We sell drive parts for robot arms and legs from a catalogue, mostly to labs and small robot builders. We want our own family of hollow-shaft joint actuators in four sizes, sold singly or as sets; figures below run from smallest to largest.

1. Rated torque 6.8, 22, 38 and 144 N m; peak 13, 45, 66 and 220 N m. Speed 30, 30, 30 and 25 rpm. Payload 3, 7, 12 and 30 kg.
2. Endless rotation, with a clear bore for the robot's cables of at least 5, 7, 9 and 10 mm.
3. Diameter at most 70, 80, 95 and 125 mm; overall length at most 75, 80, 95 and 115 mm. A set of four weighs at most 6.5 kg.
4. It fits our existing links.
   - Fixed link: bore 50, 56, 67 and 94 mm; screws 8 M2.5 on 55.5, 8 M3 on 63, 16 M3 on 75 and 24 M4 on 103 mm.
   - Moving link: bore 30, 35, 40 and 60 mm; screws 6 M3 on 19.5, 8 M3 on 24.5, 8 M4 on 24 and 12 M5 on 41 mm; dowels 2 of 3 mm on 19.5, 4 of 3 on 24.5, 4 of 3 on 24 and 4 of 4 on 44 mm.
5. Supply is 48 V DC; it must still work at 24 V, at less speed. Our harness carries power, CAN and a stop line from joint to joint, at 15 A a run.
6. If power fails or the stop line opens, the joint holds its peak torque.
7. It knows its output angle at power-up, without a homing move.
8. Bolted to a metal link, it runs at rated torque and speed together 30 % of the time. The drive train lasts 2,000 hours at that load.
9. Dry indoor use, in any attitude, with no grease reaching the electrics or the links.
10. Electronics can be changed without opening the drive train.
11. 1,200 sets a year, at no more than 2,800 euros a set for parts and assembly.

**Design reasoning**

**What the torque and the length leave open**

I call the sizes A to D. Rated torque holds the payload at a lever of 6.8 / (3 × 9.81) = 0.23 m on A, 0.32 m on B and C, and 0.49 m on D. A link can also load the joint across its axis, so I take the peak torque as a tilting moment too.

Speed is low and torque high, so a reducer is needed, and the bore must run through it. A planetary stage has a ratio of one plus ring over sun. On A the sun must surround an 8 mm tube, so its pitch circle is at least 12 mm. Two stages of 10 to 1 then need a ring of 9 × 12 = 108 mm, against a limit of 70. Three stages fit across, but at about 8 mm each they take 24 mm where a short strain wave cup takes 11. That makes A about 80 mm long, over its 75.

So I choose strain wave gearing, in short cups of 11, 14, 17 and 22 mm. Cups of normal length are about twice as long. They would bring the modules to roughly 78, 88, 100 and 125 mm, each over its limit.

The sets are sizes 14, 20, 25 and 32, with ratios of 101, 101, 101 and 121. Their limits for average torque are 7.7, 34, 75 and 151 N m, and for repeated peaks 19, 57, 110 and 233 N m. Every rated and peak torque lies under these. On A and D, though, the rated torque is above the set's own rating of 5.4 and 96 N m, which costs life.

**Motor and brake on the fast side**

At 70 % efficiency, motors of 0.12, 0.32, 0.6 and 1.8 N m give 8.5, 22.6, 42.4 and 152 N m at the output. If torque rises with current, going from 1.7, 3.5, 6 and 13 A to peaks of 3, 7, 10 and 20 A gives 15, 45, 71 and 235 N m. The motors turn at about 3,000 rpm. I buy them frameless, with stators of 50 × 4, 60 × 6.5, 70 × 8 and 98 × 12 mm. The shear in the air gap is torque / (2π × radius² × stack), which is 16 to 19 kPa.

A brake at the output of D would have to hold 220 N m. On the rotor 1.9 N m just reaches that, since 1.9 × 121 = 230. The others, of 0.16, 0.54 and 0.8 N m, give 16.2, 54.5 and 80.8 N m at the output, which is 21 to 24 % over the peak. With 0.13, 0.45 and 0.66 N m they would have only 1 % to spare, and an arm could drop once the linings wear. The stronger brakes take 1 mm more length each. Their coils are 23 to 33 % taller for it, and at the same watts the pull against the springs grows as much. Springs close the brake and 24 V opens it, so it works on the lowest supply. It reaches in under the end windings, by 2.4 mm on A, which saves that length.

The stop line alone feeds the brake coil and the gate driver. When it opens, the bridge goes dead and the brake closes, whatever the controller does.

**Carrying the output, and knowing where it is**

One crossed roller bearing carries each output, as a spaced pair would add length. On D the peak moment puts 2 × 220 / 0.0646 = 6.8 kN on it as an equivalent load. A ring nut clamps its inner ring, and a screwed retainer its split outer ring. The retainer stays 0.2 mm off the housing, so that its force goes into the bearing.

The circular spline is screwed between a bearing plate and the gear housing, and the gear housing bolts to the fixed link. Output torque therefore never passes through the motor housing or the small screws at its front. The cup is screwed and dowelled to the output flange. At 400 N/mm² in shear the cup's dowels alone carry 33, 130, 130 and 400 N m. Pilots with 0.005 to 0.01 mm of play centre the gearing. The dowels have 0.15 mm of play in the bought pieces, filled with retaining compound, so they don't fight the pilots.

The rotor runs in two ball bearings, preloaded by a wave spring at the rear. A third bearing inside its shaft steadies a steel tube from the output flange. This tube lines the cable bore and takes the output's angle back to the electronics.

An encoder on the motor alone can't tell which of 101 or 121 turns it is in after power-up. So a nonius ring on the tube gives the absolute output angle, and a second ring round it gives the motor's angle. Both face readers on one round board, across 0.3 and 0.6 mm, with no encoder cables.

**Grease, heat and wires**

Three lip seals close the gear space: on the output flange, on the tube, and on the wave generator's hub, where the seal keeps grease from motor and brake. O-rings lie on both sides of the circular spline and under the retainer.

The stator is bonded into the aluminium housing, which passes heat to the link. Shallow grooves on A, B and D add some surface; C has none. Six MOSFETs press through a gap pad, squeezed from 2 to 1.5 mm, on a raised land in the cover.

At full load the modules draw about 1.5, 3, 5 and 12 A at 48 V. All four would need 21.5 A on a 15 A harness. D therefore gets its own feed, and A, B and C share 9.5 A. Each module has two power sockets, one in and one on. Inside, motor, brake and thermistor have keyed plugs of different widths. They snap into the carrier, and the board pushes onto them. The stator's silicone leads lie loose along the end winding.

**Twelve cans without twelve dies**

Cover, housing and gear housing in four sizes make twelve different pieces. At, say, 15,000 euros a die, casting them adds 180,000 / 1,200 = 150 euros a set in the first year, and the bores still need turning. I turn and mill them from bar and tube. That asks for round shapes, with notches and windows that a cutter reaches from outside.

Housing, gear housing, retainer and bearing plate are 7075-T6, for their small threads and loaded screw seats; cover and carrier are 6061-T6. Rotor shaft, output flange and tube are 42CrMo4, ground where bearings or seals run. The code ring hubs are free-cutting steel. Nut and clamp ring are C45, the ring cut by laser. Gearing, motor, brake and bearings are bought as component sets, so I don't pay for a second housing round each.

**Building it from the front, servicing it from the rear**

Once its dowels are pressed in, the gear housing takes the output bearing, then retainer, flange with tube, nut, cup and circular spline. The rotor unit, with its bearing plate and wave generator, slides over the tube, and the spline screws close the gearing. This unit enters the motor housing from the front.

From the rear follow the carrier with the brake held open, the two encoder hubs, the board and the cover. To change a board, one takes off the cover and four screws, and calibrates afterwards. The gearing stays shut. A worn reducer is harder to change: the compound round its dowels must be heated.

**Check against the brief**

- Torque: rated met by calculation for the gearing, and for the motors of A and C. Those of B and D have only 3 and 6 % to spare at an assumed 70 %, so theirs isn't shown until the gearing's efficiency at 3,000 rpm is known. Peak to be tested, as B's motor has nothing to spare if its iron saturates. A motor that falls short needs a longer stack. The output bearing is to be confirmed against its maker's static rating. Payload is met at the levers above, less what the link's own weight takes.
- Speed: to be tested, at 48 and at 24 V.
- Endless rotation: met, as none of the joint's own wires cross to the output; cables led through the bore will still twist. Bore: met, with 6, 8, 10 and 11 mm against 5, 7, 9 and 10.
- Diameter: met, with 60, 70, 84 and 110 mm against 70, 80, 95 and 125. Length: met, with 67.2, 73.7, 83 and 102.8 mm against 75, 80, 95 and 115.
- Mass: my sum of the pieces is 5.9 kg a set, and the specification carries that figure. I expect to stay under 6.5. To be weighed.
- Links: met, as both pilots and the holes for all screws and dowels are drawn at the given sizes.
- Harness: met at rated load, with two feeds. At peak torque and full speed together D would draw at least 220 × 2.62 / 0.7 / 48 = 17 A, over the 15 A of a run, so its controller holds the supply current to 15 A. At the peak that leaves at most 15 × 48 × 0.7 / 220 = 2.29 rad/s, or 22 rpm. If their draw rises with torque, A, B and C peaking together at full speed would take 2.9 + 6.1 + 8.7 = 17.7 A. Their shared run has no such limit in the model yet, and needs one.
- Holding: met by calculation on A, B and C, whose brakes can lose 17 % to wear and still hold the peak. Gear friction helps; to be tested with worn linings. Friction also hardens a stop: at 70 %, a heavy link can load the gearing with the brake's torque / 0.7, or 23, 78, 115 and 328 N m. That is over the limit for repeated peaks on every size. Each set must be shown to take it as a rare shock, or give way to a larger one; stops from full speed are to be tested too. On D holding is not assured, as its brake has only 4 % over the peak, and an arm could drop on so little. A stronger one would pass the 233 N m that D's gearing takes as a repeated peak. Before release the gearing maker's limit for a single hard stop must show how strong that brake may be, or whether D needs a larger set.
- Angle at power-up: the nonius ring gives it; to be tested with the readers on the board.
- Duty: I estimate 35 % for D, the worst. To be tested.
- Gear life: missed on D. From 7,000 hours at the set's rating and 2,000 rpm, D gets 7,000 × (96/144)³ × 2,000/3,025 = 1,370 hours. A gets about 2,300; B and C get more. The life of all bearings and lip seals has still to be worked out. The next set for D, size 40, would have a flange of about 98 × 40/32 = 122 mm, which leaves hardly any wall inside 125. D reaches 2,000 hours only at less torque or speed: at 144 × (1,370/2,000)^(1/3) = 127 N m, or at 25 × 1,370/2,000 = 17 rpm. Which would you accept before D is released: one of these, or a D with size 40, wider than 125 mm and perhaps heavy enough to take the set over 6.5 kg? The model still has the weaker brake on D, and none of these changes to it.
- Grease: a seal or a tight metal joint closes every path; to be tested. The socket windows are open, which suits dry rooms only.
- Board change: met, though cables in the bore must be drawn out first, as cover and board are closed rings.
- Cost: not costed; quotes for parts and assembly must be added up against the 2,800 euros before release. Pieces without dies, bought component sets and one board without encoder cables serve it.

design.py (build123d, millimetres) builds the pieces and their assembly, and ends with product, the parts list, where each made piece names the folder of its shop programs. Its other words: bodies: what moves as one, the first standing still; joins: how the copies of a body hold; joints: a tree, each at 0 in the pose drawn; couples: gears, screws, belts and cables; cables: drawn only; order: each copy with the way it comes from, and how far; show: about six seconds of the product at work; stands: false if it is held, hung or bolted down; mounted: what a wall, door or bench holds; part_of: the larger machine; yearly: how many are made in a year; spec: the ratings, loads, sizes and flows of such a product; drives: what moves each axis; tools: tool points with their payload; unit: two parts of one bought reducer or screw. Part 1 of 2:

FILE: design.py
"""Four hollow-shaft joint actuators, A to D: frameless motor, brake, strain wave reducer, two encoders and drive.

Inside a module z runs along the axis from the cover's rear face to the output.
Angles are as seen from the rear, anticlockwise from +x.
"""
import math
from collections import namedtuple

from build123d import *


Bolts = namedtuple("Bolts", "thread length circle angles")  # screws or pins, or their holes of that depth
Ring = namedtuple("Ring", "bore od width")
Fins = namedtuple("Fins", "count first pitch width depth")
Window = namedtuple("Window", "angle width top inner")  # open toward the seam; it begins at z = top and radius = inner
Socket = namedtuple("Socket", "width top bottom face tail places")  # places: (angle, sideways offset)
Thread = namedtuple("Thread", "pitch drill clear head key")
Plug = namedtuple("Plug", "angle across poles pitch")


def even(count, first=0):
    return tuple(first + k * 360 / count for k in range(count))


# ISO metric coarse threads, ISO 273 fine clearance holes, ISO 4762 heads (as high as the thread is thick)
THREADS = {
    1.6: Thread(0.35, 1.25, 1.8, 3, 1.5),
    2: Thread(0.4, 1.6, 2.2, 3.8, 1.5),
    2.5: Thread(0.45, 2.05, 2.7, 4.5, 2),
    3: Thread(0.5, 2.5, 3.2, 5.5, 2.5),
    4: Thread(0.7, 3.3, 4.3, 7, 3),
    5: Thread(0.8, 4.2, 5.3, 8.5, 4),
}

# One value for each of the modules A, B, C, D
SIZES = dict(
    # Outside
    place=((0, 12.5), (92.2, 11), (196, 4.5), (322.9, -0.5)),  # x of the axis, y of the rear face
    diameter=(60, 70, 84, 110),
    length=(53, 58, 68, 79),
    bore=(6, 8, 10, 11),
    seam=(6.5, 11.5, 12, 16),  # cover to housing
    front_seam=(49, 42.5, 58, 72.5),  # housing to gear housing
    fins=(Fins(4, 12, 2.75, 1.1, 0.8), Fins(5, 17, 4.5, 2.5, 1.2), None, Fins(6, 31.5, 4.4, 2, 1.5)),
    cover_screws=(Bolts(1.6, 8, 55.2, even(4, 24.5)), Bolts(1.6, 12, 65, even(4, 40)),
                  Bolts(2, 14, 79.6, even(4, 60)), Bolts(2.5, 18, 104.8, even(12, 15))),
    cover_sink=(1.7, 2.4, 2.2, 2.7),  # depth of the cover screws' seats
    scalloped=(False, False, True, True),  # these seats are open to the rim
    front_screws=(Bolts(2, 5, 55, even(4, 80)), Bolts(2, 12, 65.6, even(4, 64)),
                  Bolts(2, 10, 79.6, even(16, 11.25)), Bolts(3, 8, 104.4, even(12, 15))),
    front_notch=(2.2, 7, 4, 4),  # depth of the notches that they sit in
    front_notch_width=(4.3, 5, 5, 6),
    # The windows and sockets on the far side of B and D pass power and bus on
    windows=((Window(3, 10, 0, 19.6), Window(183, 10, 0, 19.6), Window(-15.5, 9.5, 1.5, 22)),
             (Window(0, 11, 1.5, 27), Window(180, 11, 1.5, 27)),
             (Window(3.5, 21.5, 2.5, 32),),
             (Window(1.5, 13, 7, 45), Window(181.5, 13, 7, 45), Window(60, 17, 9, 45), Window(90, 12, 9, 45))),
    power_socket=(Socket(9.2, 0.1, 5.2, 29.4, 4.5, ((3, 0), (183, 0))),
                  Socket(10, 2, 9.2, 34.3, 5, ((0, 0), (180, 0))),
                  Socket(9.4, 3, 8.6, 40.5, 6, ((3.5, 5.2), (3.5, -5.2))),
                  Socket(10, 7.3, 14.8, 54.3, 5, ((1.5, 0), (181.5, 0)))),
    service_socket=(Socket(4.6, 2, 5.2, 29.2, 2.4, ((-15.5, 0),)), None, None, Socket(10, 9.3, 14.5, 52, 4, ((90, 0),))),
    signal_socket=(None, None, None, Socket(15, 9.3, 14.5, 51.5, 4, ((60, 0),))),
    # Cover, board and carrier
    cover_plate=(1.5, 1.5, 2, 2),
    cavity=(50, 60, 73, 98),
    board_z=(5.2, 5.2, 6, 10.5),
    mosfet=((3.3, 3.3), (3.3, 3.3), (3.3, 3.3), (5, 6)),
    mosfet_pitch=(4.3, 4.3, 4.3, 6.5),
    mosfet_row=(16.4, 20.5, 25, 36.5),  # below the axis
    standoff=((2, 5, 4), (2, 5, 4), (2.5, 6, 5), (2.5, 6, 5)),  # thread, stud, across flats
    carrier_flange=(1.2, 1.2, 1.5, 1.5),
    carrier_pilot=(1.3, 1.3, 1.5, 1.5),
    # Encoders
    code_pole=(1.28, 1.28, 1.5, 1.5),  # pole width of the output ring's master track
    inner_code=(Ring(16, 28.6, 1), Ring(16, 28.6, 1), Ring(20.5, 33.5, 1), Ring(20.5, 33.5, 1)),
    outer_code=(Ring(32, 37, 1), Ring(38, 44, 1), Ring(42, 48, 1), Ring(42, 48, 1)),
    # Brake
    brake_od=(36, 44, 52, 64),
    brake_length=(7.5, 8.5, 10, 12),
    brake_leaf=(0.8, 0.9, 1.2, 1.6),  # thickness of armature, disc and end plate
    brake_pole=(1.7, 1.2, 1.2, 3),  # the iron inside the coil
    brake_back=(1, 1, 1, 2),  # and behind it
    brake_screws=(Bolts(2, 4, 32, even(3, 30)), Bolts(2, 4, 39, even(3, 30)),
                  Bolts(2.5, 5, 46, even(3, 30)), Bolts(3, 6, 56, even(3, 30))),
    brake_sink=(1.3, 1.3, 1.8, 1.5),  # their heads stay clear of the rotor hub
    # Motor
    stator_od=(50, 60, 70, 98),
    stator_bore=(35, 43, 51, 74),
    stator_z=(23.4, 24.4, 27.2, 32),
    stack=(4, 6.5, 8, 12),
    end_winding=(3, 3, 3.5, 4),
    slots=(24, 18, 24, 24),
    poles=(22, 16, 22, 22),
    rotor_bore=(26, 33, 40, 66),
    wire=(1.2, 1.4, 1.6, 2),
    # Bearings and seals
    rear_bearing=(Ring(12, 18, 4), Ring(15, 21, 4), Ring(17, 23, 4), Ring(20, 27, 4)),  # 6701 to 6704
    front_bearing=(Ring(20, 27, 4), Ring(25, 32, 4), Ring(30, 37, 4), Ring(35, 44, 5)),  # 6704 to 6707
    tube_bearing=(Ring(8, 12, 3.5), Ring(10, 15, 4), Ring(12, 18, 4), Ring(15, 21, 4)),  # MR128, 6700 to 6702
    spring_strip=(0.3, 0.35, 0.35, 0.4),  # thickness of the wave spring behind the rear bearing
    spring_free=(0.95, 1, 1.15, 1.25),  # its free height
    preload=(23, 25, 25, 26),  # its force as fitted, N
    output_bearing=(Ring(25, 41, 8), Ring(30, 46, 8), Ring(30, 55, 10), Ring(50, 80, 13)),  # crossed rollers
    roller=(3, 3, 3.8, 4.9),
    output_seal=(Ring(30, 37, 4), Ring(35, 42, 4), Ring(40, 47, 4), Ring(60, 70, 5)),
    tube_seal=(Ring(8, 12, 3), Ring(10, 14, 3), Ring(12, 16, 3), Ring(15, 21, 3)),
    input_seal=(Ring(22, 28, 4), Ring(28, 35, 4), Ring(32, 42, 4), Ring(38, 48, 4)),
    plate=(3, 3, 3, 4),  # thickness of the bearing plate
    nut=(2.5, 2.5, 2.5, 3.5),  # of the output bearing's nut
    nut_od=(31, 36, 36, 58),
    nut_pitch=(0.5, 0.5, 0.5, 0.75),
    # Reducer, ordered with the maker's own hole patterns
    gear_size=(14, 20, 25, 32),  # pitch circle in tenths of an inch
    gear_bore=(50.4, 62, 76, 98.4),  # of the housing, round the reducer
    ratio=(101, 101, 101, 121),
    teeth_width=(4.5, 6, 7, 9),
    spline_flange=(3, 4, 5, 7),
    spline_collar=(38, 53.4, 66, 84),
    cup_length=(11, 14, 17, 22),
    cup_boss=(Ring(11, 23, 2), Ring(16, 30, 2.4), Ring(16, 32, 3), Ring(26, 48, 3)),
    clamp_ring=(1.21, 1.52, 1.52, 2.28),  # sheet thickness
    spline_screws=(Bolts(2, 10, 44, even(8)), Bolts(2, 10, 58, even(12, 4)), Bolts(2, 12, 71.4, even(16)), Bolts(3, 16, 90.5, even(12))),
    spline_pins=(Bolts(2.5, 6, 44, even(2, 22.5)), Bolts(2, 8, 58, even(2, 19)), Bolts(2.5, 10, 71.4, even(2, 11.25)), Bolts(3, 12, 90.5, even(4, 15))),
    cam_screws=(Bolts(2, 4, 16, even(4, 45)), Bolts(2, 6, 20, even(4, 45)), Bolts(2.5, 6, 24, even(4, 45)), Bolts(3, 8, 28, even(4, 45))),
    cup_screws=(Bolts(2.5, 6, 17, even(6, 30)), Bolts(3, 8, 23, even(8, 22.5)), Bolts(4, 10, 23, even(8, 22.5)), Bolts(4, 10, 40, even(12, 15))),
    # At 400 N/mm2 in shear these alone carry 33, 130, 130 and 400 N m
    cup_pins=(Bolts(2.5, 6, 17, even(2)), Bolts(3, 8, 23, even(4)), Bolts(3, 8, 23, even(4)), Bolts(4, 10, 40, even(4))),
    # Output side
    nose_od=(50, 56, 67, 94),  # the pilot for the fixed link
    retainer_screws=(Bolts(1.6, 5, 46.4, even(8, 35)), Bolts(2, 6, 52, even(8, 19)), Bolts(2.5, 8, 62, even(8, 22.5)), Bolts(3, 10, 87, even(12, 15))),
    mount_holes=(Bolts(2.5, 4, 55.5, even(8, 12.5)), Bolts(3, 6, 63, even(8, 41.5)), Bolts(3, 6, 75, even(16)), Bolts(4, 6.5, 103, even(24, 7.5))),
    recess=(12.2, 16.2, 16.2, 32),  # in the output face: it takes the tube's collar, and saves weight
    recess_depth=(1, 9, 9, 20),
    output_holes=(Bolts(3, 5, 19.5, even(6)), Bolts(3, 5, 24.5, even(8)), Bolts(4, 6, 24, even(8)), Bolts(5, 8, 41, even(12))),
    output_pins=(Bolts(3, 5, 19.5, even(2, 30)), Bolts(3, 5, 24.5, even(4, 22.5)), Bolts(3, 6, 24, even(4, 22.5)), Bolts(4, 7, 44, even(4, 15))),
    # Ratings in N m, rpm, A and kg
    rated=(6.8, 22, 38, 144),
    peak=(13, 45, 66, 220),
    rpm=(30, 30, 30, 25),
    payload=(3, 7, 12, 30),
    # The short cup sets' own: rated at 2000 rpm, limit for the average, limit for repeated peaks. The joint's rated torque stays under the second
    gear_torque=((5.4, 7.7, 19), (28, 34, 57), (47, 75, 110), (96, 151, 233)),
    motor_torque=(0.12, 0.32, 0.6, 1.8),  # times the ratio and 70 % gives the rated torque or more
    motor_amps=(1.7, 3.5, 6, 13),
    brake_torque=(0.16, 0.54, 0.8, 1.9),  # times the ratio gives more than the peak torque, and less than the gearing's limit for repeated peaks
    brake_watts=(3, 6, 6, 10),
)

# Sizes that all modules share
EDGE = 0.3  # lead-in chamfer
BREAK = 0.15  # broken edge
SLIP = 0.03  # play of a bonded seat
PILOT_PLAY = 0.01  # of a pilot or seat that centres the reducer; these and the rotor's are finish-turned to IT6
JOURNAL_PLAY = 0.005  # of a ground one
SPIGOT_PLAY = 0.06  # between cover, housing and gear housing
PRESS = 0.01  # interference of a ball bearing's ring
SEAT_PLAY = 0.02  # of a pilot that is pushed in by hand
CLAMP_GAP = 0.2  # stays open under the retainer, whose bearing is up to 0.12 under its width
NUT_GAP = 0.1  # between the bearing nut and the cup
RELIEF = 1.1  # width of the groove that a fine thread runs out in
PIN_PRESS, PIN_SUNK = 0.01, 0.6  # a dowel's m6 over its reamed hole, and the share of its length that it is pressed in
REAM_STOCK, REAM_ROOM = 0.2, 0.7  # the drill is so much thinner than the reamer, and goes so much deeper
PIN_PLAY = 0.15  # of a dowel in the circular spline or the cup, which their pilots alone centre; retaining compound fills it
SEAL_PRESS = 0.15  # a lip seal's rubber case over its size
AIR = 0.5  # least room between turning and standing faces
HEAD_ROOM = 0.3  # counterbore over a screw's head
NOTCH_ROOM = 0.5  # notch over a screw's head
COVER_LIP = 1.5
POCKET_CORNER = 3.5
WINDOW_CORNER = 1.25
BOARD = 1.6
MOSFET_HEIGHT = 1
PAD, PAD_GAP = 2, 1.5  # gap pad, free and squeezed
STANDOFF = 6
STANDOFF_ANGLES = (38, 150, 210, 330)  # uneven: carrier and board fit one way only
COVER_PIN = (2, 6, 270)  # the dowel that keys the cover: diameter, length, angle
BOARD_SCREW = 5
OUTPUT_READER_ROOM, MOTOR_READER_ROOM = 1.2, 1.7  # board to code ring: a reader of 0.9 or 1.1 and its air gap
CODE_PAIRS, TRACK_PITCH = 32, 3.6  # of the output ring: pole pairs of the master track, and from there to the nonius track
HUB_PLATE = 0.8
HUB_SET = 0.2  # the tube hub can be set forward by so much
HUB_FLOOR = 1
HUB_THREAD, HUB_PITCH = 2, 0.5  # the rotor hub's: length, pitch
SPANNER_HOLE = 1.5  # for a pin spanner, in the rotor hub and the bearing nut
SET_SCREW, SET_SCREW_KEY, SET_SCREW_Z, SET_SCREW_ANGLES = 2, 0.9, 1.8, (0, 90)  # ISO 4026 M2 x 2 in the tube hub
CARRIER_LIP = 1.2
SPRING = 0.6  # the wave spring's fitted height; pressed flat on the carrier's lip, it is the rotor's rear stop
BRAKE_PLAY = 0.05  # each side of the disc, with the brake open
BRAKE_VOLTS = 24  # the lowest supply
DISC_PLAY, DISC_FLOAT = 0.1, 0.3  # of the brake disc: on the shaft's flats, and to the posts round it
MOTOR_PLUG, BRAKE_PLUG, SENSOR_PLUG = PLUGS = (Plug(270, 10.3, 3, 3.5), Plug(75, 5.3, 2, 2.5), Plug(115, 4.3, 2, 2))
PLUG_DEPTH, PLUG_FLANGE = 2.8, (1.5, 0.8)  # radial; the flange is so much wider than the plug, and so high
PLUG_WAY, PLUG_WAY_CORNER = 4.2, 1.7  # radial, in the housing's ledge
PLUG_SEAT, PLUG_SEAT_PLAY, PLUG_SEAT_CORNER = 3.7, 0.3, 0.8  # in the carrier
SOCKET_WALL, SOCKET_HEIGHT = 0.6, 5
PLUG_BARB = 0.5
SOCKET_FLOOR, PLUG_GRIP = 1.5, 0.04
LEAD, LEAD_ROOM = 0.8, 0.4  # the thin leads; the ledge clears the thick ones by so much
LEAD_SWEEP = 55  # the motor's leads leave the winding so many degrees from their plug
PEG, PEG_PLAY, PEG_SUNK = 2.4, 0.1, 2.5  # on the potted winding, in a hole of the ledge
SIGNAL_PITCH = 1.5
POLE_PITCH, POLE_HOLE, POLE_SETBACK = 5, 1.6, 1.9  # power poles, and how far they stand from the socket's tail
AIR_GAP = 0.4
STATOR_GLUE = 0.05
STATOR_SHOULDER = 0.8
WINDING_RIM = 1.8
ROTOR_WEB, ROTOR_STOP = 3, 0.7
PLATE_RECESS, PLATE_LIP, PLATE_GROOVE = 1.5, 0.8, 1.6
REAR_COLLAR, FRONT_COLLAR = 1, 2.5  # pilots of the circular spline
CAM_SETBACK, CAM_PILOT = 0.3, 1
BOSS_PROUD = 0.7  # the cup's boss beyond its diaphragm
BEARING_PROUD = 1.5  # the output bearing beyond its seat: it centres the retainer
SEAL_SHOULDER = 0.7
RETAINER_BEVEL = 3
FLANGE_PROUD = 3  # the pilot for the moving link
TUBE_COLLAR, TUBE_CONE = 1, 1  # the cone leads the lip seal and the bearing on
TUBE_PRESS, TUBE_GRIP = 0.025, 10  # in the output flange: interference, length
CORD, GLAND_DEPTH, GLAND_WIDTH = 1, 0.8, 1.3  # O-rings, squeezed by a fifth


class Module:
    """One column of SIZES, and the stations and diameters that follow from it."""

    def __init__(self, letter):
        s = self
        s.letter = letter
        for name, values in SIZES.items():
            setattr(s, name, values["ABCD".index(letter)])

        # Cover and electronics
        s.land_z = s.board_z - MOSFET_HEIGHT - PAD_GAP
        s.land_edge = s.mosfet_row - s.mosfet[1] / 2 - 0.7
        s.pocket = s.cavity - 1
        s.rear_bore = s.cavity + 2
        s.board_od = s.cavity - 1
        s.board_front = s.board_z + BOARD
        s.pole_radius = s.board_od / 2 - s.power_socket.tail + POLE_SETBACK
        s.carrier_z = s.board_front + STANDOFF
        s.carrier_od = s.stator_od - 0.4
        s.plug_radius = s.stator_od / 2 - 3.7
        s.standoffs = Bolts(s.standoff[0], s.standoff[1], 2 * s.plug_radius, STANDOFF_ANGLES)
        s.board_screws = s.standoffs._replace(length=BOARD_SCREW)
        s.cover_pin = Bolts(*COVER_PIN[:2], (s.rear_bore + s.diameter) / 2, COVER_PIN[2:])
        s.cover_pin_proud = (1 - PIN_SUNK) * s.cover_pin.length
        s.plug_z = s.board_front + SOCKET_FLOOR

        # Tube and encoders
        s.tube = s.tube_bearing.bore
        s.tube_end = s.tube - 0.5
        s.tube_seat = s.tube + 1
        s.tube_collar = s.tube + 4
        s.tube_z = s.cover_plate + AIR
        s.hub_sleeve = s.tube_end + 2 * SET_SCREW
        s.board_bore = s.hub_sleeve + 2 * AIR
        s.inner_code_z = s.board_front + OUTPUT_READER_ROOM
        s.outer_code_z = s.board_front + MOTOR_READER_ROOM
        s.output_reader = CODE_PAIRS * s.code_pole / math.pi - TRACK_PITCH / 2  # radius
        s.motor_reader = (s.outer_code.bore + s.outer_code.od) / 4
        s.hub_front = s.inner_code_z + s.inner_code.width + HUB_PLATE
        s.tube_step_z = s.hub_front + HUB_SET
        s.shaft_z = s.tube_step_z + AIR
        s.hub_holes = Bolts(SPANNER_HOLE, 0, s.rear_bearing.bore + 9, even(2))

        # Carrier, rear bearing and brake
        s.ledge_z = s.carrier_z + s.carrier_flange
        s.ledge_bore = s.stator_od - 12
        s.plug_front = s.ledge_z + PLUG_FLANGE[1]
        s.spring_z = s.carrier_z + CARRIER_LIP
        s.rear_bearing_z = s.spring_z + SPRING
        s.rear_bearing_front = s.rear_bearing_z + s.rear_bearing.width
        s.rear_journal = s.rear_bearing.bore - JOURNAL_PLAY
        s.carrier_boss = s.rear_bearing.od + 3
        s.brake_z = s.ledge_z + s.carrier_pilot
        s.brake_front = s.brake_z + s.brake_length
        s.armature_z = s.brake_front - 3 * s.brake_leaf - 2 * BRAKE_PLAY
        s.brake_disc_z = s.armature_z + s.brake_leaf + BRAKE_PLAY
        s.brake_seat = s.rear_bearing.bore + 4
        s.brake_flats = s.rear_bearing.bore + 2

        # Motor and front bearing
        s.housing_bore = s.stator_od + STATOR_GLUE
        s.ledge_front = s.stator_z - s.end_winding - s.wire - LEAD_ROOM
        s.peg = Bolts(PEG, PEG_SUNK, 2 * s.plug_radius, (180 / s.slots,))
        s.stator_front = s.stator_z + s.stack
        s.web_z = s.stator_front - ROTOR_WEB
        s.web_front = s.stator_front + ROTOR_STOP
        s.front_bearing_z = s.web_front + AIR
        s.front_bearing_front = s.front_bearing_z + s.front_bearing.width
        s.front_journal = s.front_bearing.bore + PRESS
        s.input_seal_z = s.front_bearing_front + PLATE_LIP

        # Reducer
        s.pitch_circle = s.gear_size * 2.54
        s.spline_od = s.gear_bore - 0.4
        s.cam_z = s.input_seal_z + s.input_seal.width + AIR
        s.teeth_z = s.cam_z - CAM_SETBACK
        s.spline_z = s.teeth_z + REAR_COLLAR
        s.plate_z = s.spline_z - s.plate
        s.cam_front = s.teeth_z + s.teeth_width
        s.shaft_front = s.cam_z + CAM_PILOT
        s.tube_bearing_z = s.shaft_front - s.tube_bearing.width
        s.tube_seal_z = s.tube_bearing_z - EDGE - s.tube_seal.width
        s.gear_z = round(s.spline_z + s.spline_flange, 2)
        s.pin_depth = PIN_SUNK * s.spline_pins.length
        s.cup_front = round(s.teeth_z + s.cup_length, 2)
        s.clamp_z = s.cup_front - s.cup_boss.width - s.clamp_ring
        s.cup_pin_depth = s.cup_pins.length - s.cup_boss.width + 0.2

        # Output
        s.nut_z = s.cup_front + NUT_GAP
        s.output_bearing_z = s.nut_z + s.nut
        s.output_bearing_front = s.output_bearing_z + s.output_bearing.width
        s.output_journal = s.output_bearing.bore - JOURNAL_PLAY
        s.roller_circle = (s.output_bearing.bore + s.output_bearing.od) / 2 - 0.4
        s.nut_holes = Bolts(SPANNER_HOLE, 0, (s.nut_od + s.output_bearing.bore) / 2, even(4, 45))
        s.nose_z = round(s.output_bearing_front - BEARING_PROUD, 2)
        s.retainer_z = s.nose_z + CLAMP_GAP
        s.output_seal_z = s.output_bearing_front + SEAL_SHOULDER
        s.retainer_front = s.output_seal_z + s.output_seal.width + EDGE
        s.output_z = s.retainer_front + FLANGE_PROUD
        s.recess_z = s.output_z - s.recess_depth

        # The faces that the screws' heads bear on
        s.front_seat = s.length - s.front_notch
        s.brake_seat_z = s.carrier_z + s.brake_sink
        s.cam_seat = s.cam_front - s.cam_screws.thread
        s.retainer_seat = min(s.retainer_front - s.retainer_screws.thread - 0.2, s.nose_z + s.retainer_screws.length - 1.5 * s.retainer_screws.thread)


A, B, C, D = MODULES = [Module(letter) for letter in "ABCD"]

UP = (Align.CENTER, Align.CENTER, Align.MIN)
FORWARD, BACK = 1, -1


# ---------------------------------------------------------------- features

def spots(bolts):
    """x, y of each hole of a bolt circle."""
    return [(bolts.circle / 2 * math.cos(math.radians(a)), -bolts.circle / 2 * math.sin(math.radians(a))) for a in bolts.angles]


def outline(origin, *corners):
    """The closed half section (radius, z) through corners (diameter, station[, chamfer]), with z = 0 at that origin."""
    points = [(c[0] / 2, round(c[1] - origin, 4)) for c in corners]
    result = []
    for k, corner in enumerate(corners):
        r, z = points[k]
        if len(corner) == 2:
            result.append((r, z))
            continue
        for other in (points[k - 1], points[(k + 1) % len(points)]):
            share = corner[2] / math.dist(other, (r, z))
            result.append((r + (other[0] - r) * share, z + (other[1] - z) * share))
    return result


def half_section(points):
    with BuildSketch(Plane.XZ) as sketch:
        with BuildLine():
            Polyline(*points, close=True)
        make_face()
    return sketch.sketch


def ring_outline(ring, edge=BREAK):
    return outline(0, (ring.bore, 0, edge), (ring.od, 0, edge), (ring.od, ring.width, edge), (ring.bore, ring.width, edge))


def bore_holes(bolts, diameter, z0, z1):
    with Locations(*[(x, y, min(z0, z1)) for x, y in spots(bolts)]):
        Cylinder(diameter / 2, abs(z1 - z0), align=UP, mode=Mode.SUBTRACT)


def clearance_holes(bolts, z0, z1):
    bore_holes(bolts, THREADS[bolts.thread].clear, z0, z1)


def thread_depth(bolts, grip):
    """The thread runs on past the tip of a screw that passes that grip."""
    return bolts.length - grip + 1.6 * THREADS[bolts.thread].pitch


def drill_depth(bolts, depth):
    return depth + 1.6 * THREADS[bolts.thread].pitch


def drilled_holes(bolts, drill, z, way, depth):
    """Blind holes from the face at z, with the drill's point."""
    bore_holes(bolts, drill, z, z + way * depth)
    with Locations(*[Location((x, y, z + way * depth), (90 - 90 * way, 0, 0)) for x, y in spots(bolts)]):
        Cone(drill / 2, 0, 0.3 * drill, align=UP, mode=Mode.SUBTRACT)


def tapped_holes(bolts, z, way, depth):
    bore_holes(bolts, bolts.thread, z, z + way * depth)
    drilled_holes(bolts, THREADS[bolts.thread].drill, z, way, drill_depth(bolts, depth))


def reamed_holes(pins, z, way, depth):
    bore_holes(pins, pins.thread, z, z + way * depth)
    drilled_holes(pins, pins.thread - REAM_STOCK, z, way, depth + REAM_ROOM)


def notch_width(bolts):
    return THREADS[bolts.thread].head + NOTCH_ROOM


def counterbore(bolts):
    return THREADS[bolts.thread].head + HEAD_ROOM


def radial_slots(angles, inner, outer, width, corner, z):
    """Slots from radius inner to outer with round corners, as a sketch at z."""
    with BuildSketch(Plane.XY.offset(z)) as sketch:
        with Locations(*[Rot(0, 0, -a) * Pos((inner + outer) / 2, 0) for a in angles]):
            if corner < width / 2:
                RectangleRounded(outer - inner, width, corner)
            else:
                SlotOverall(outer - inner, width)
    return sketch.sketch


def screw_notches(bolts, z, width=None):
    """Seats for the heads, open to the rim."""
    width = width or notch_width(bolts)
    return radial_slots(bolts.angles, (bolts.circle - width) / 2, bolts.circle / 2 + 2 * width, width, width / 2, z)


def relief(diameter, pitch):
    """The diameter of the groove that a thread runs out in."""
    return diameter - 1.6 * pitch


# ---------------------------------------------------------------- made pieces

def cover_outline(s):
    lip = s.rear_bore - SPIGOT_PLAY
    return outline(0, (s.bore, 0, EDGE), (s.diameter, 0, EDGE), (s.diameter, s.seam, BREAK), (lip, s.seam),
                   (lip, s.seam + COVER_LIP, EDGE), (s.cavity, s.seam + COVER_LIP, BREAK), (s.cavity, s.land_z), (s.bore, s.land_z))


def make_cover(s):
    with BuildPart() as cover:
        revolve(half_section(cover_outline(s)), Axis.Z)
        # Room for the board's parts; the land that is left cools the MOSFETs
        with BuildSketch(Plane.XY.offset(s.cover_plate)) as pocket:
            Circle(s.pocket / 2)
            with Locations((0, s.land_edge)):
                Rectangle(s.pocket, s.pocket, align=(Align.CENTER, Align.MIN), mode=Mode.SUBTRACT)
            fillet(pocket.vertices().group_by(Axis.Y)[-1], POCKET_CORNER)
        extrude(amount=s.land_z - s.cover_plate, mode=Mode.SUBTRACT)
        for w in s.windows:
            extrude(radial_slots([w.angle], w.inner, s.diameter, w.width, WINDOW_CORNER, w.top), s.seam + COVER_LIP, mode=Mode.SUBTRACT)
        clearance_holes(s.cover_screws, 0, s.seam)
        if s.scalloped:
            extrude(screw_notches(s.cover_screws, 0), s.cover_sink, mode=Mode.SUBTRACT)
        else:
            bore_holes(s.cover_screws, counterbore(s.cover_screws), 0, s.cover_sink)
        reamed_holes(s.cover_pin, s.seam, BACK, PIN_SUNK * s.cover_pin.length + AIR)
    return cover.part


def housing_outline(s):
    shoulder = s.stator_od - 2 * STATOR_SHOULDER
    return outline(s.seam, (s.rear_bore, s.seam, EDGE), (s.diameter, s.seam, BREAK), (s.diameter, s.front_seam, BREAK),
                   (s.gear_bore, s.front_seam, EDGE), (s.gear_bore, s.stator_front + 3), (s.housing_bore, s.stator_front + 1),
                   (s.housing_bore, s.stator_z), (shoulder, s.stator_z), (shoulder, s.ledge_front),
                   (s.ledge_bore, s.ledge_front, BREAK), (s.ledge_bore, s.ledge_z, BREAK), (s.rear_bore, s.ledge_z))


def way_width(s, plug):
    """Room for the plug's flange, and for the bends of its leads."""
    return plug.across + 3 * (s.wire if plug is MOTOR_PLUG else LEAD + LEAD_ROOM)


def fin_grooves(s):
    """z of the middle of each cooling groove in the housing."""
    return [s.fins.first + k * s.fins.pitch - s.seam for k in range(s.fins.count)] if s.fins else []


def make_housing(s):
    front, ledge = s.front_seam - s.seam, s.ledge_z - s.seam
    with BuildPart() as housing:
        revolve(half_section(housing_outline(s)), Axis.Z)
        if s.fins:
            with BuildSketch(Plane.XZ):
                with Locations(*[(s.diameter / 2, z) for z in fin_grooves(s)]):
                    Rectangle(2 * s.fins.depth, s.fins.width)
            revolve(axis=Axis.Z, mode=Mode.SUBTRACT)
        # Ways for the plugs through the ledge, the hole that clocks the stator and the cover's dowel
        for plug in PLUGS:
            way = radial_slots([plug.angle], s.ledge_bore / 2 - 5, s.plug_radius + PLUG_WAY / 2, way_width(s, plug), PLUG_WAY_CORNER, ledge)
            extrude(way, s.ledge_front - s.ledge_z, mode=Mode.SUBTRACT)
        bore_holes(s.peg, PEG + PEG_PLAY, ledge, s.ledge_front - s.seam)
        drilled_holes(s.cover_pin, s.cover_pin.thread + PEG_PLAY, 0, FORWARD, s.cover_pin_proud + AIR)
        bore_holes(s.standoffs, s.standoffs.thread, ledge, s.ledge_front - s.seam)
        tapped_holes(s.cover_screws, 0, FORWARD, thread_depth(s.cover_screws, s.seam - s.cover_sink))
        tapped_holes(s.front_screws, front, BACK, thread_depth(s.front_screws, s.front_seat - s.front_seam))
    return housing.part


def gear_housing_outline(s):
    gland, seat, lip = s.spline_collar + 2 * GLAND_DEPTH, s.output_bearing.od + PILOT_PLAY, s.output_bearing.od - 1.4 * s.roller
    spigot, face_gland, floor = s.gear_bore - SPIGOT_PLAY, s.output_bearing.od + 2 * GLAND_WIDTH, s.retainer_z - GLAND_DEPTH
    if s.gear_z < s.front_seam:
        rear = [(spigot, s.gear_z, EDGE), (spigot, s.front_seam)]
    else:  # a skirt round the circular spline
        rear = [(s.gear_bore, s.gear_z), (s.gear_bore, s.front_seam, BREAK)]
    return outline(s.gear_z, (gland, s.gear_z, BREAK), *rear, (s.diameter, s.front_seam, BREAK), (s.diameter, s.length, EDGE),
                   (s.nose_od, s.length), (s.nose_od, s.nose_z, BREAK), (face_gland, s.nose_z), (face_gland, floor), (seat, floor, EDGE),
                   (seat, s.output_bearing_z), (lip, s.output_bearing_z), (lip, s.cup_front + AIR),
                   (s.spline_collar, s.cup_front + AIR), (s.spline_collar, s.gear_z + GLAND_WIDTH, BREAK), (gland, s.gear_z + GLAND_WIDTH))


def make_gear_housing(s):
    seam, face = s.front_seam - s.gear_z, s.length - s.gear_z
    with BuildPart() as gear_housing:
        revolve(half_section(gear_housing_outline(s)), Axis.Z)
        extrude(screw_notches(s.front_screws, face, s.front_notch_width), -s.front_notch, mode=Mode.SUBTRACT)
        clearance_holes(s.front_screws, seam, face)
        # Threads for the fixed link, the retainer and the circular spline, and the spline's dowels
        if s.mount_holes.length < s.length - s.front_seam:
            tapped_holes(s.mount_holes, face, BACK, s.mount_holes.length)
        else:
            bore_holes(s.mount_holes, s.mount_holes.thread, seam, face)
        tapped_holes(s.retainer_screws, s.nose_z - s.gear_z, BACK, thread_depth(s.retainer_screws, s.retainer_seat - s.nose_z))
        tapped_holes(s.spline_screws, 0, FORWARD, thread_depth(s.spline_screws, s.gear_z - s.plate_z))
        reamed_holes(s.spline_pins, 0, FORWARD, s.pin_depth + AIR)
    return gear_housing.part


def retainer_outline(s):
    seal, seat, floor = s.output_seal.od, s.output_bearing.od + SLIP, s.output_bearing_front
    return outline(s.retainer_z, (seat, s.retainer_z, EDGE), (s.nose_od - 0.2, s.retainer_z, BREAK), (s.nose_od - 0.2, s.retainer_front, RETAINER_BEVEL),
                   (seal, s.retainer_front, EDGE), (seal, s.output_seal_z), (seal - 2, s.output_seal_z),
                   (seal - 2, floor), (seat, floor))


def make_retainer(s):
    """Bears on the output bearing's split outer ring alone, so that its screws draw that shut; carries the lip seal"""
    with BuildPart() as retainer:
        revolve(half_section(retainer_outline(s)), Axis.Z)
        extrude(screw_notches(s.retainer_screws, s.retainer_seat - s.retainer_z), s.retainer_front - s.retainer_seat, mode=Mode.SUBTRACT)
        clearance_holes(s.retainer_screws, 0, s.retainer_seat - s.retainer_z)
    return retainer.part


def output_flange_outline(s):
    spigot, thread, body, collar = s.cup_boss.bore - JOURNAL_PLAY, s.output_bearing.bore, s.output_journal, s.output_seal.bore
    end, sunk = s.clamp_z + 0.2, s.recess_z
    return outline(s.cup_front, (s.tube_seat, end, BREAK), (spigot, end, EDGE), (spigot, s.cup_front), (thread, s.cup_front, 0.4),
                   (thread, s.output_bearing_z), (body, s.output_bearing_z + RELIEF / 2), (body, s.output_bearing_front),
                   (collar, s.output_bearing_front, 0.5), (collar, s.output_z, EDGE),
                   (s.recess, s.output_z, BREAK), (s.recess, sunk), (s.tube_seat, sunk, EDGE))


def flange_relief_z(s):
    return s.output_bearing_z - s.cup_front + RELIEF / 2 - 0.2


def make_output_flange(s):
    """The cup is bolted and dowelled to its rear, and the moving link to its face"""
    with BuildPart() as flange:
        revolve(half_section(output_flange_outline(s)), Axis.Z)
        with BuildSketch(Plane.XZ):
            with Locations((relief(s.output_bearing.bore, s.nut_pitch) / 2, flange_relief_z(s))):
                Rectangle(1, RELIEF, align=(Align.MIN, Align.CENTER))
        revolve(axis=Axis.Z, mode=Mode.SUBTRACT)
        tapped_holes(s.cup_screws, 0, FORWARD, thread_depth(s.cup_screws, s.cup_front - s.clamp_z))
        reamed_holes(s.cup_pins, 0, FORWARD, s.cup_pin_depth + AIR)
        tapped_holes(s.output_holes, s.output_z - s.cup_front, BACK, s.output_holes.length)
        reamed_holes(s.output_pins, s.output_z - s.cup_front, BACK, s.output_pins.length)
    return flange.part


def bearing_nut_outline(s, bore):
    return outline(0, (bore, 0), (s.nut_od, 0), (s.nut_od, s.nut, BREAK), (bore, s.nut))


def make_bearing_nut(s):
    """Clamps the output bearing's inner ring on the flange's shoulder, whatever the ring's width"""
    with BuildPart() as nut:
        revolve(half_section(bearing_nut_outline(s, s.output_bearing.bore)), Axis.Z)
        bore_holes(s.nut_holes, SPANNER_HOLE, 0, s.nut)
    return nut.part


def clamp_ring_size(s):
    return Ring(s.cup_boss.bore + 0.4, s.cup_boss.od, s.clamp_ring)


def make_clamp_ring(s):
    """Spreads the screws' force over the cup's boss, and shuts its dowels in"""
    ring = clamp_ring_size(s)
    with BuildPart() as washer:
        with BuildSketch():
            Circle(ring.od / 2)
            Circle(ring.bore / 2, mode=Mode.SUBTRACT)
        extrude(amount=ring.width)
        clearance_holes(s.cup_screws, 0, ring.width)
    return washer.part


def output_tube_outline(s):
    end, shank, seat, sunk = s.tube_end - SEAT_PLAY, s.tube - PILOT_PLAY, s.tube_seat + TUBE_PRESS, s.recess_z
    return outline(s.tube_z, (s.bore, s.tube_z, 0.2), (end, s.tube_z, EDGE), (end, s.tube_step_z), (shank, s.tube_step_z + TUBE_CONE),
                   (shank, sunk - TUBE_GRIP - TUBE_CONE), (seat, sunk - TUBE_GRIP), (seat, sunk),
                   (s.tube_collar, sunk, BREAK), (s.tube_collar, sunk + TUBE_COLLAR, BREAK), (s.bore, sunk + TUBE_COLLAR, EDGE))


def make_output_tube(s):
    """Lines the bore and takes the output's angle back to its encoder; hard and ground under the lip seal and the bearing"""
    with BuildPart() as tube:
        revolve(half_section(output_tube_outline(s)), Axis.Z)
    return tube.part


def rotor_shaft_outline(s):
    bore, thread, rear, front, pocket = s.tube + 1, s.rear_bearing.bore, s.rear_journal, s.front_journal, s.tube_bearing.od - PRESS
    seat, stop, neck, cone = s.rotor_bore - SLIP, s.rotor_bore + 2, s.front_bearing.bore + 2.5, 1.3
    step = [(pocket, s.tube_bearing_z), (s.tube_seal.od, s.tube_bearing_z, BREAK)] if s.tube_seal.od < pocket else []
    return outline(s.shaft_z, (bore, s.shaft_z, BREAK), (thread, s.shaft_z, EDGE), (thread, s.shaft_z + HUB_THREAD),
                   (rear, s.shaft_z + HUB_THREAD + RELIEF / 2), (rear, s.rear_bearing_front),
                   (s.brake_seat, s.rear_bearing_front, cone), (s.brake_seat, s.web_z), (seat, s.web_z, EDGE), (seat, s.stator_front),
                   (stop, s.stator_front), (stop, s.web_front, BREAK), (neck, s.web_front), (neck, s.front_bearing_z),
                   (front, s.front_bearing_z), (front, s.shaft_front, EDGE), (pocket, s.shaft_front, 0.2),
                   *step, (min(s.tube_seal.od, pocket), s.tube_seal_z), (bore, s.tube_seal_z))


SHAFT_RELIEF_Z = HUB_THREAD + RELIEF / 2 - 0.1


def flats_end(s):
    return s.brake_disc_z + s.brake_leaf + AIR - s.shaft_z


def make_rotor_shaft(s):
    """Carries code ring, brake disc, magnet ring and wave generator"""
    with BuildPart() as shaft:
        revolve(half_section(rotor_shaft_outline(s)), Axis.Z)
        with BuildSketch(Plane.XZ):
            with Locations((relief(s.rear_bearing.bore, HUB_PITCH) / 2, SHAFT_RELIEF_Z)):
                Rectangle(1, RELIEF, align=(Align.MIN, Align.CENTER))
        revolve(axis=Axis.Z, mode=Mode.SUBTRACT)
        with BuildSketch():  # two flats drive the brake disc; they begin on a cone, which centres the disc and turns it into line
            Rectangle(2 * s.brake_seat, 2 * s.brake_seat)
            Rectangle(3 * s.brake_seat, s.brake_flats, mode=Mode.SUBTRACT)
        extrude(amount=flats_end(s), mode=Mode.SUBTRACT)
        tapped_holes(s.cam_screws, s.shaft_front - s.shaft_z, BACK, thread_depth(s.cam_screws, s.cam_seat - s.shaft_front))
    return shaft.part


def bearing_plate_outline(s):
    seat, seal, rim, floor = s.front_bearing.od - PRESS, s.input_seal.od, s.gear_bore - SEAT_PLAY, s.spline_z - PLATE_RECESS
    boss, lip = seal + 3, s.front_bearing.od - 2.6
    return outline(s.front_bearing_z, (seat, s.front_bearing_z, EDGE), (boss, s.front_bearing_z, BREAK), (boss, s.plate_z),
                   (rim, s.plate_z, EDGE), (rim, s.spline_z, BREAK), (s.spline_collar, s.spline_z, BREAK), (s.spline_collar, floor),
                   (seal, floor, EDGE), (seal, s.input_seal_z), (lip, s.input_seal_z), (lip, s.front_bearing_front), (seat, s.front_bearing_front))


def make_bearing_plate(s):
    """Holds the front rotor bearing and the lip seal that keeps the grease from motor and brake; its rim centres the housing"""
    rear = s.plate_z - s.front_bearing_z
    with BuildPart() as plate:
        revolve(half_section(bearing_plate_outline(s)), Axis.Z)
        clearance_holes(s.spline_screws, rear, rear + s.plate)
        with BuildSketch(Plane.XY.offset(rear + s.plate)):  # O-ring groove under the spline's collar
            Circle(s.spline_collar / 2)
            Circle(s.spline_collar / 2 - PLATE_GROOVE, mode=Mode.SUBTRACT)
        extrude(amount=-REAR_COLLAR - GLAND_DEPTH, mode=Mode.SUBTRACT)
    return plate.part


def carrier_outline(s):
    seat, pilot = s.rear_bearing.od + PILOT_PLAY, s.ledge_bore - SEAT_PLAY
    return outline(s.carrier_z, (seat - 3, s.carrier_z, BREAK), (s.carrier_od, s.carrier_z, BREAK), (s.carrier_od, s.ledge_z, BREAK),
                   (pilot, s.ledge_z), (pilot, s.brake_z, EDGE), (s.carrier_boss, s.brake_z), (s.carrier_boss, s.rear_bearing_front, EDGE),
                   (seat, s.rear_bearing_front, EDGE), (seat, s.spring_z), (seat - 3, s.spring_z))


def make_carrier(s):
    """Holds the rear rotor bearing, the brake, the three plugs and the board's standoffs"""
    with BuildPart() as carrier:
        revolve(half_section(carrier_outline(s)), Axis.Z)
        for plug in PLUGS:
            seat = radial_slots([plug.angle], s.plug_radius - PLUG_SEAT / 2, s.carrier_od, plug.across + PLUG_SEAT_PLAY, PLUG_SEAT_CORNER, 0)
            extrude(seat, s.carrier_flange, mode=Mode.SUBTRACT)
        clearance_holes(s.standoffs, 0, s.carrier_flange)
        clearance_holes(s.brake_screws, 0, s.brake_z - s.carrier_z)
        bore_holes(s.brake_screws, counterbore(s.brake_screws), 0, s.brake_sink)
    return carrier.part


def rotor_hub_outline(s, thread):
    ring, pilot, sleeve, z = s.outer_code, s.rear_journal + SEAT_PLAY, s.rear_bearing.bore + 1.8, s.outer_code_z
    dish, seat, floor, end = ring.bore - 2, z + ring.width, s.shaft_z + HUB_FLOOR, s.shaft_z + HUB_THREAD
    return outline(z, (dish, z), (ring.bore - SLIP, z, BREAK), (ring.bore - SLIP, seat), (ring.od, seat),
                   (ring.od, floor, BREAK), (sleeve, floor), (sleeve, s.rear_bearing_z), (pilot, s.rear_bearing_z, 0.2),
                   (pilot, end), (thread, end), (thread, s.shaft_z), (dish, s.shaft_z))


def make_rotor_hub(s):
    """Screws on the shaft and clamps the rear bearing's inner ring; dished, so that the motor's code ring lies round the output's"""
    with BuildPart() as hub:
        revolve(half_section(rotor_hub_outline(s, s.rear_bearing.bore)), Axis.Z)
        bore_holes(s.hub_holes, SPANNER_HOLE, 0, s.shaft_z + HUB_FLOOR - s.outer_code_z)
    return hub.part


def tube_hub_outline(s):
    ring, z = s.inner_code, s.inner_code_z
    return outline(s.tube_z, (s.tube_end, s.tube_z, BREAK), (s.hub_sleeve, s.tube_z, EDGE), (s.hub_sleeve, z), (ring.bore - SLIP, z, BREAK),
                   (ring.bore - SLIP, z + ring.width), (ring.od, z + ring.width), (ring.od, s.hub_front), (s.tube_end, s.hub_front))


def make_tube_hub(s):
    """Carries the output's code ring. It is set to height by a gauge; its set screws lie behind the housing, in reach of a key"""
    with BuildPart() as hub:
        revolve(half_section(tube_hub_outline(s)), Axis.Z)
        with Locations(*[Pos(0, 0, SET_SCREW_Z) * Rot(0, 0, -angle) * Rot(0, 90, 0) for angle in SET_SCREW_ANGLES]):
            Cylinder(SET_SCREW / 2, s.hub_sleeve, align=UP, mode=Mode.SUBTRACT)
    return hub.part


def make_drive_board(s):
    """Its top side, with the power stage, faces the cover"""
    with BuildPart() as board:
        with BuildSketch():
            Circle(s.board_od / 2)
            Circle(s.board_bore / 2, mode=Mode.SUBTRACT)
        extrude(amount=BOARD)
        with Locations(*[(x, -y, BOARD) for x, y in spots(s.board_screws)]):  # it lies face down
            Hole(THREADS[s.board_screws.thread].clear / 2)
        with Locations(*[Rot(0, 0, angle) * Pos(s.pole_radius, offset, BOARD) for angle, offset in s.power_socket.places]):
            with GridLocations(1, POLE_PITCH, 1, 2):
                Hole(POLE_HOLE / 2)
        with Locations(Rot(0, 0, MOTOR_PLUG.angle) * Pos(s.plug_radius, 0, BOARD)):
            with GridLocations(1, MOTOR_PLUG.pitch, 1, MOTOR_PLUG.poles):
                Hole(POLE_HOLE / 2)
    return board.part


# ---------------------------------------------------------------- bought pieces; apart from screws and sockets at the rim

def make_screw(bolts):
    """ISO 4762"""
    d, t = bolts.thread, THREADS[bolts.thread]
    with BuildPart() as screw:
        revolve(half_section(outline(0, (0, -bolts.length), (d, -bolts.length, 0.12 * d), (d, 0), (t.head, 0), (t.head, d, 0.1 * d), (0, d))), Axis.Z)
        with BuildSketch(Plane.XY.offset(d)):
            RegularPolygon(t.key / 2, 6, major_radius=False)
        extrude(amount=-0.55 * d, mode=Mode.SUBTRACT)
    return screw.part


def make_set_screw():
    """ISO 4026"""
    d = SET_SCREW
    with BuildPart() as screw:
        revolve(half_section(outline(0, (0, -d), (d, -d, 0.12 * d), (d, 0), (0, 0))), Axis.Z)
        with BuildSketch():
            RegularPolygon(SET_SCREW_KEY / 2, 6, major_radius=False)
        extrude(amount=-0.4 * d, mode=Mode.SUBTRACT)
    return screw.part


def make_dowel(pins):
    """ISO 8734"""
    d = pins.thread + PIN_PRESS
    with BuildPart() as dowel:
        revolve(half_section(outline(0, (0, 0), (d, 0, 0.1 * d), (d, pins.length, 0.1 * d), (0, pins.length))), Axis.Z)
    return dowel.part


def make_standoff(s):
    d, stud, flats = s.standoff
    with BuildPart() as standoff:
        with BuildSketch():
            RegularPolygon(flats / 2, 6, major_radius=False, rotation=30)
        extrude(amount=STANDOFF)
        with Locations((0, 0, -stud)):
            Cylinder(d / 2, stud, align=UP)
        with Locations((0, 0, STANDOFF)):
            Hole(d / 2, 0.75 * STANDOFF)
    return standoff.part


def make_plain_ring(ring):
    with BuildPart() as plain:
        revolve(half_section(ring_outline(ring)), Axis.Z)
    return plain.part


def make_o_ring(bore):
    with BuildPart() as o_ring:
        Torus((bore + CORD) / 2, CORD / 2)
    return o_ring.part


def make_lip_seal(ring):
    """The air side lies on z = 0; the lip is drawn as it sits on the shaft"""
    r, h, w = ring.bore / 2, (ring.od + SEAL_PRESS - ring.bore) / 2, ring.width
    shape = [(0.92, 0), (1, 0.08), (1, 0.92), (0.92, 1), (0.72, 1), (0.72, 0.3), (0.42, 0.3), (0.34, 0.9), (0.16, 0.9), (0, 0.72), (0.2, 0.28), (0.22, 0)]
    with BuildPart() as seal:
        revolve(half_section([(r + a * h, b * w) for a, b in shape]), Axis.Z)
    return seal.part


def make_wave_spring(s):
    turns, wave = [math.radians(10 * k) for k in range(36)], (SPRING - s.spring_strip) / 2
    rims = [Edge.make_spline([(r * math.cos(a), r * math.sin(a), wave + wave * math.cos(3 * a)) for a in turns], periodic=True)
            for r in (s.rear_bearing.od / 2 - 1.5, s.rear_bearing.od / 2 - 0.2)]
    with BuildPart() as spring:
        extrude(Face.make_surface_from_curves(*rims), amount=s.spring_strip, dir=(0, 0, 1))
    return spring.part


def make_ball_inner(ring):
    """The row of balls is drawn as one ridge on this ring"""
    depth = (ring.od - ring.bore) / 2
    with BuildPart() as inner:
        revolve(half_section(ring_outline(ring._replace(od=ring.bore + 0.7 * depth), 0.2)), Axis.Z)
        with Locations((0, 0, ring.width / 2)):
            Torus((ring.bore + depth) / 2, 0.25 * depth)
    return inner.part


def make_ball_outer(ring):
    """With its two seals, which lie below the faces."""
    depth, w = (ring.od - ring.bore) / 2, ring.width
    lip, land, track = ring.bore + 0.7 * depth + 0.1, ring.od - 0.7 * depth, ring.bore + 1.5 * depth + 0.1
    with BuildPart() as outer:
        revolve(half_section(outline(0, (land, 0), (ring.od, 0, 0.2), (ring.od, w, 0.2), (land, w), (land, w - 0.3), (lip, w - 0.3), (lip, w - 0.7),
                                     (land, w - 0.7), (track, w / 2 + 0.4), (track, w / 2 - 0.4), (land, 0.7), (lip, 0.7), (lip, 0.3), (land, 0.3))), Axis.Z)
    return outer.part


def make_roller_inner(s):
    """The row of crossed rollers is drawn as one ridge on this ring"""
    bore, w, p, h = s.output_bearing.bore, s.output_bearing.width, s.roller_circle, s.roller * math.sqrt(0.5)
    with BuildPart() as inner:
        revolve(half_section(outline(0, (bore, 0, 0.4), (p - 0.5, 0), (p - 0.5, w / 2 - h), (p, w / 2 - h), (p + 2 * h, w / 2), (p, w / 2 + h),
                                     (p - 0.5, w / 2 + h), (p - 0.5, w), (bore, w, 0.4))), Axis.Z)
    return inner.part


def make_roller_outer(s):
    od, w, p, h = s.output_bearing.od, s.output_bearing.width, s.roller_circle + 0.5, s.roller * math.sqrt(0.5)
    with BuildPart() as outer:
        revolve(half_section(outline(0, (p, 0), (od, 0, 0.4), (od, w, 0.4), (p, w), (p, w / 2 + h), (p + 2 * h, w / 2), (p, w / 2 - h))), Axis.Z)
    return outer.part


def winding_ring(s):
    return Ring(s.stator_bore + 2.6, s.stator_od - 2 * WINDING_RIM, s.end_winding)


def stator_slots(s, liner):
    ring = winding_ring(s)
    with BuildSketch() as slots:
        with PolarLocations((ring.bore + ring.od) / 4 - 0.2, s.slots):
            Rectangle((ring.od - ring.bore) / 2 - 0.8 - 2 * liner, 0.5 * math.pi * ring.bore / s.slots - 2 * liner)
    return slots.sketch


def make_stator(s):
    with BuildPart() as stator:
        revolve(half_section(ring_outline(Ring(s.stator_bore, s.stator_od, s.stack))), Axis.Z)
        extrude(stator_slots(s, 0), s.stack, mode=Mode.SUBTRACT)
        with PolarLocations(s.stator_bore / 2 + 0.7, s.slots):
            Box(2.4, 1, s.stack, align=UP, mode=Mode.SUBTRACT)  # slot mouths
    return stator.part


def make_windings(s):
    ring, tall = winding_ring(s), s.end_winding
    with BuildPart() as windings:
        for root, tip in ((0, -tall), (s.stack, s.stack + tall)):
            revolve(half_section(outline(0, (ring.bore, root), (ring.od, root), (ring.od, tip, 0.3 * tall), (ring.bore, tip, 0.3 * tall))), Axis.Z)
            with Locations((0, 0, tip)):
                with PolarLocations((ring.bore + ring.od) / 4, s.slots):
                    Box((ring.od - ring.bore) / 2 + 2, 0.7, 1.5 * tall, mode=Mode.SUBTRACT)  # between the coils
        extrude(stator_slots(s, 0.15), s.stack)
        with Locations((*spots(s.peg)[0], -tall / 2)):  # the peg in the potting clocks the stator in the housing
            Cylinder(PEG / 2, s.stator_z - tall / 2 - s.ledge_front + PEG_SUNK, align=(Align.CENTER, Align.CENTER, Align.MAX))
        chamfer(windings.edges().group_by(Axis.Z)[0], 2 * EDGE)
    return windings.part


def make_rotor(s):
    od = s.stator_bore - 2 * AIR_GAP
    with BuildPart() as rotor:
        revolve(half_section(ring_outline(Ring(s.rotor_bore, od, s.stack))), Axis.Z)
        with PolarLocations(od / 2, s.poles):
            Box((od - s.rotor_bore) / 2, 0.5, s.stack, align=UP, mode=Mode.SUBTRACT)  # between the magnets
    return rotor.part


def make_circular_spline(s):
    """z = 0 is the flange's rear face; the fine teeth are drawn as a smooth bore"""
    teeth, collar, w = 1.002 * s.pitch_circle, s.spline_collar - PILOT_PLAY, s.spline_flange
    with BuildPart() as spline:
        revolve(half_section(outline(0, (teeth, -REAR_COLLAR), (collar, -REAR_COLLAR, 0.2), (collar, 0), (s.spline_od, 0, EDGE), (s.spline_od, w, EDGE),
                                     (collar, w), (collar, w + FRONT_COLLAR, EDGE), (teeth + 0.8, w + FRONT_COLLAR),
                                     (teeth + 0.8, s.teeth_width - REAR_COLLAR), (teeth, s.teeth_width - REAR_COLLAR))), Axis.Z)
        clearance_holes(s.spline_screws, 0, w)
        bore_holes(s.spline_pins, s.spline_pins.thread + PIN_PRESS + PIN_PLAY, 0, w)
    return spline.part

def make_flexspline(s):
    """A short cup, open at z = 0; the toothed band is drawn smooth"""
    band, wall, boss, end = 0.993 * s.pitch_circle, 0.01 * s.pitch_circle, s.cup_boss, s.cup_length
    inside, floor = band - 3.6 * wall, end - BOSS_PROUD
    with BuildPart() as cup:
        revolve(half_section(outline(0, (inside, 0), (band, 0), (band, s.teeth_width), (inside + 2 * wall, s.teeth_width + wall),
                                     (inside + 2 * wall, floor, 2.6 * wall), (boss.od, floor), (boss.od, end), (boss.bore, end, BREAK),
                                     (boss.bore, end - boss.width), (boss.od, end - boss.width), (boss.od, floor - wall),
                                     (inside, floor - wall, 2 * wall))), Axis.Z)
        clearance_holes(s.cup_screws, end - boss.width, end)
        bore_holes(s.cup_pins, s.cup_pins.thread + PIN_PRESS + PIN_PLAY, end - boss.width, end)
    return cup.part


def make_wave_generator(s):
    """Cam and flexible ball bearing. Its hard, ground hub is the pilot on the shaft, the lip seal's track and the front bearing's stop.

    The oval of a few tenths is drawn round
    """
    w, od, ball, track = s.cam_front - s.cam_z, 0.952 * s.pitch_circle, 0.07 * s.pitch_circle, 0.41 * s.pitch_circle
    bore, pilot, hub, end = s.tube_bearing.od - 1.2, s.front_journal + JOURNAL_PLAY, s.input_seal.bore, s.front_bearing_front + SEAT_PLAY - s.cam_z
    with BuildPart() as cam:
        revolve(half_section(outline(0, (pilot, end, BREAK), (hub - 0.8, end), (hub, end + 1.2), (hub, 0), (od, 0, 0.2), (od, w, EDGE),
                                     (bore, w), (bore, CAM_PILOT), (pilot, CAM_PILOT))), Axis.Z)
        with BuildSketch(Plane.XY.offset(w / 2)):  # gap between the races
            Circle(track + 0.4 * ball)
            Circle(track - 0.4 * ball, mode=Mode.SUBTRACT)
        extrude(amount=w / 2, mode=Mode.SUBTRACT)
        with Locations((0, 0, w / 2)):
            with PolarLocations(track, 23):
                Cylinder(ball / 2, ball / 2, align=UP)  # the balls
        clearance_holes(s.cam_screws, 0, w)
        bore_holes(s.cam_screws, counterbore(s.cam_screws), s.cam_seat - s.cam_z, w)
    return cam.part


def brake_coil_size(s):
    return Ring(s.carrier_boss + 2 * s.brake_pole, s.brake_screws.circle - s.brake_screws.thread - 1, s.armature_z - s.brake_z - s.brake_back)


def brake_posts(s):
    return Bolts(2, 0, s.brake_od - 2.6, even(3, 90))


def brake_thread(s):
    return s.brake_screws.length - (s.brake_z - s.brake_seat_z) + 0.8


def make_brake_body(s):
    """Coil body, three posts and end plate; the springs inside aren't drawn"""
    body, coil, posts = s.armature_z - s.brake_z, brake_coil_size(s), brake_posts(s)
    with BuildPart() as brake:
        revolve(half_section(ring_outline(Ring(s.carrier_boss + 0.1, s.brake_od, body), 0.2)), Axis.Z)
        with BuildSketch(Plane.XY.offset(body)):
            Circle(coil.od / 2)
            Circle(coil.bore / 2, mode=Mode.SUBTRACT)
        extrude(amount=-coil.width, mode=Mode.SUBTRACT)
        with Locations(*[(x, y, body) for x, y in spots(posts)]):
            Cylinder(posts.thread / 2, s.brake_length - body, align=UP)
        with BuildSketch(Plane.XY.offset(s.brake_length)):
            Circle(s.brake_od / 2)
            Circle(s.carrier_boss / 2, mode=Mode.SUBTRACT)
        extrude(amount=-s.brake_leaf)
        bore_holes(s.brake_screws, s.brake_screws.thread, 0, brake_thread(s))
    return brake.part


def make_brake_armature(s):
    posts = brake_posts(s)
    with BuildPart() as armature:
        with BuildSketch():
            Circle(s.brake_od / 2)
            Circle(s.carrier_boss / 2 + AIR, mode=Mode.SUBTRACT)
        extrude(amount=s.brake_leaf)
        extrude(radial_slots(posts.angles, posts.circle / 2 - 1.05, s.brake_od, 2.1, 1.05, 0), s.brake_leaf, mode=Mode.SUBTRACT)
    return armature.part


def make_brake_disc(s):
    with BuildPart() as disc:
        Cylinder((brake_posts(s).circle - brake_posts(s).thread) / 2 - DISC_FLOAT, s.brake_leaf, align=UP)
        with BuildSketch():
            Circle((s.brake_seat + DISC_PLAY) / 2)
            Rectangle(2 * s.brake_seat, s.brake_flats + DISC_PLAY, mode=Mode.INTERSECT)
        extrude(amount=s.brake_leaf, mode=Mode.SUBTRACT)
        chamfer(disc.faces().sort_by(Axis.Z)[-1].inner_wires()[0].edges(), 0.2)
    return disc.part


def socket_body(s, socket):
    """x = 0 is the board's edge and z = 0 its top side: the tail lies on the board, the nose stands in the cover's window."""
    top, bottom, face = socket.top - s.board_z, socket.bottom - s.board_z, socket.face - s.board_od / 2
    with BuildPart() as body:
        with Locations(((face - socket.tail) / 2, 0, top)):
            Box(face + socket.tail, socket.width, -top, align=UP)
        if bottom > 0:
            with Locations((0.2, 0, 0)):
                Box(face - 0.2, socket.width, bottom, align=(Align.MIN, Align.CENTER, Align.MIN))
        fillet(body.edges().filter_by(Axis.Z).group_by(Axis.X)[0], 0.9)
    return body.part, Plane.YZ.offset(face).shift_origin((face, 0, (top + bottom) / 2)), face


def make_power_socket(s):
    """Two power poles with the CAN pair and the stop line between them; one pole is square, which keys the plug."""
    body, mouth, face = socket_body(s, s.power_socket)
    with BuildPart() as socket:
        add(body)
        with BuildSketch(mouth):
            with GridLocations(POLE_PITCH, 1, 2, 1):
                Circle(1)
            with Locations((POLE_PITCH / 2, 0)):
                Rectangle(2.1, 2.1)
            with GridLocations(1, SIGNAL_PITCH, 1, 3):
                Rectangle(0.8, 0.8)
        extrude(amount=1 - face, mode=Mode.SUBTRACT)
        with Locations((face - 3.6, 0, s.power_socket.top - s.board_z)):
            Box(1.6, 1.6, 1.2, mode=Mode.SUBTRACT)  # latch window
    return socket.part


def make_small_socket(s, size):
    body, mouth, face = socket_body(s, size)
    with BuildPart() as socket:
        add(body)
        with BuildSketch(mouth):
            Rectangle(size.width - 1.4, size.bottom - size.top - 1.4)
        extrude(amount=0.8 - face, mode=Mode.SUBTRACT)
    return socket.part


def plug_section(size, oversize, z):
    """One cut corner keys the plug."""
    with BuildSketch(Plane.XY.offset(z)) as sketch:
        Rectangle(PLUG_DEPTH + oversize, size.across + oversize)
        chamfer(sketch.vertices().group_by(Axis.X)[-1].sort_by(Axis.Y)[-1], 1)
    return sketch.sketch


def make_inner_socket(size):
    with BuildPart() as socket:
        Box(PLUG_DEPTH + 2 * SOCKET_WALL, size.across + 2 * SOCKET_WALL, SOCKET_HEIGHT, align=UP)
        extrude(plug_section(size, 0, SOCKET_FLOOR), SOCKET_HEIGHT, mode=Mode.SUBTRACT)
    return socket.part


def make_inner_plug(s, size):
    """Snaps into the carrier from the front and floats there, so that the board plugs on as it is set on its standoffs."""
    catch, flange, side = s.carrier_z - s.plug_z - 0.05, s.ledge_z - s.plug_z, size.across / 2
    with BuildPart() as plug:
        extrude(plug_section(size, PLUG_GRIP, 0), flange)
        chamfer(plug.edges().group_by(Axis.Z)[0], 0.4)
        with Locations((0, 0, flange)):
            Box(PLUG_DEPTH, size.across + PLUG_FLANGE[0], PLUG_FLANGE[1], align=UP)
        with BuildSketch(Plane.YZ.offset(0.2)):
            with BuildLine():
                Polyline((-side, catch - 0.9), (side, catch - 0.9), (side + PLUG_BARB, catch), (-side - PLUG_BARB, catch), close=True)
            make_face()
        extrude(amount=-1.2)
    return plug.part


def make_mosfet(s):
    with BuildPart() as mosfet:
        Box(*s.mosfet, MOSFET_HEIGHT, align=UP)
    return mosfet.part


def make_gap_pad(s):
    with BuildPart() as pad:
        Box(5 * s.mosfet_pitch + s.mosfet[0] + 0.6, s.mosfet[1] + 0.6, PAD, align=UP)
    return pad.part


# ---------------------------------------------------------------- placing

def at(s, z=0.0):
    """A station on the module's axis, which lies along +y."""
    return Location((*s.place, s.diameter / 2), (-90, 0, 0)) * Pos(0, 0, z)


TURNED = Rot(180, 0, 0)


def bolted(s, bolts, z, way, part=None):
    """Screws whose heads bear at z and whose shanks point that way."""
    part = part or make_screw(bolts)
    return [at(s) * Pos(x, y, z) * (TURNED if way == FORWARD else Location()) * part for x, y in spots(bolts)]


def dowels(s, pins, tip):
    """Their front ends lie at z = tip."""
    part = make_dowel(pins)
    return [at(s) * Pos(x, y, tip - pins.length) * part for x, y in spots(pins)]
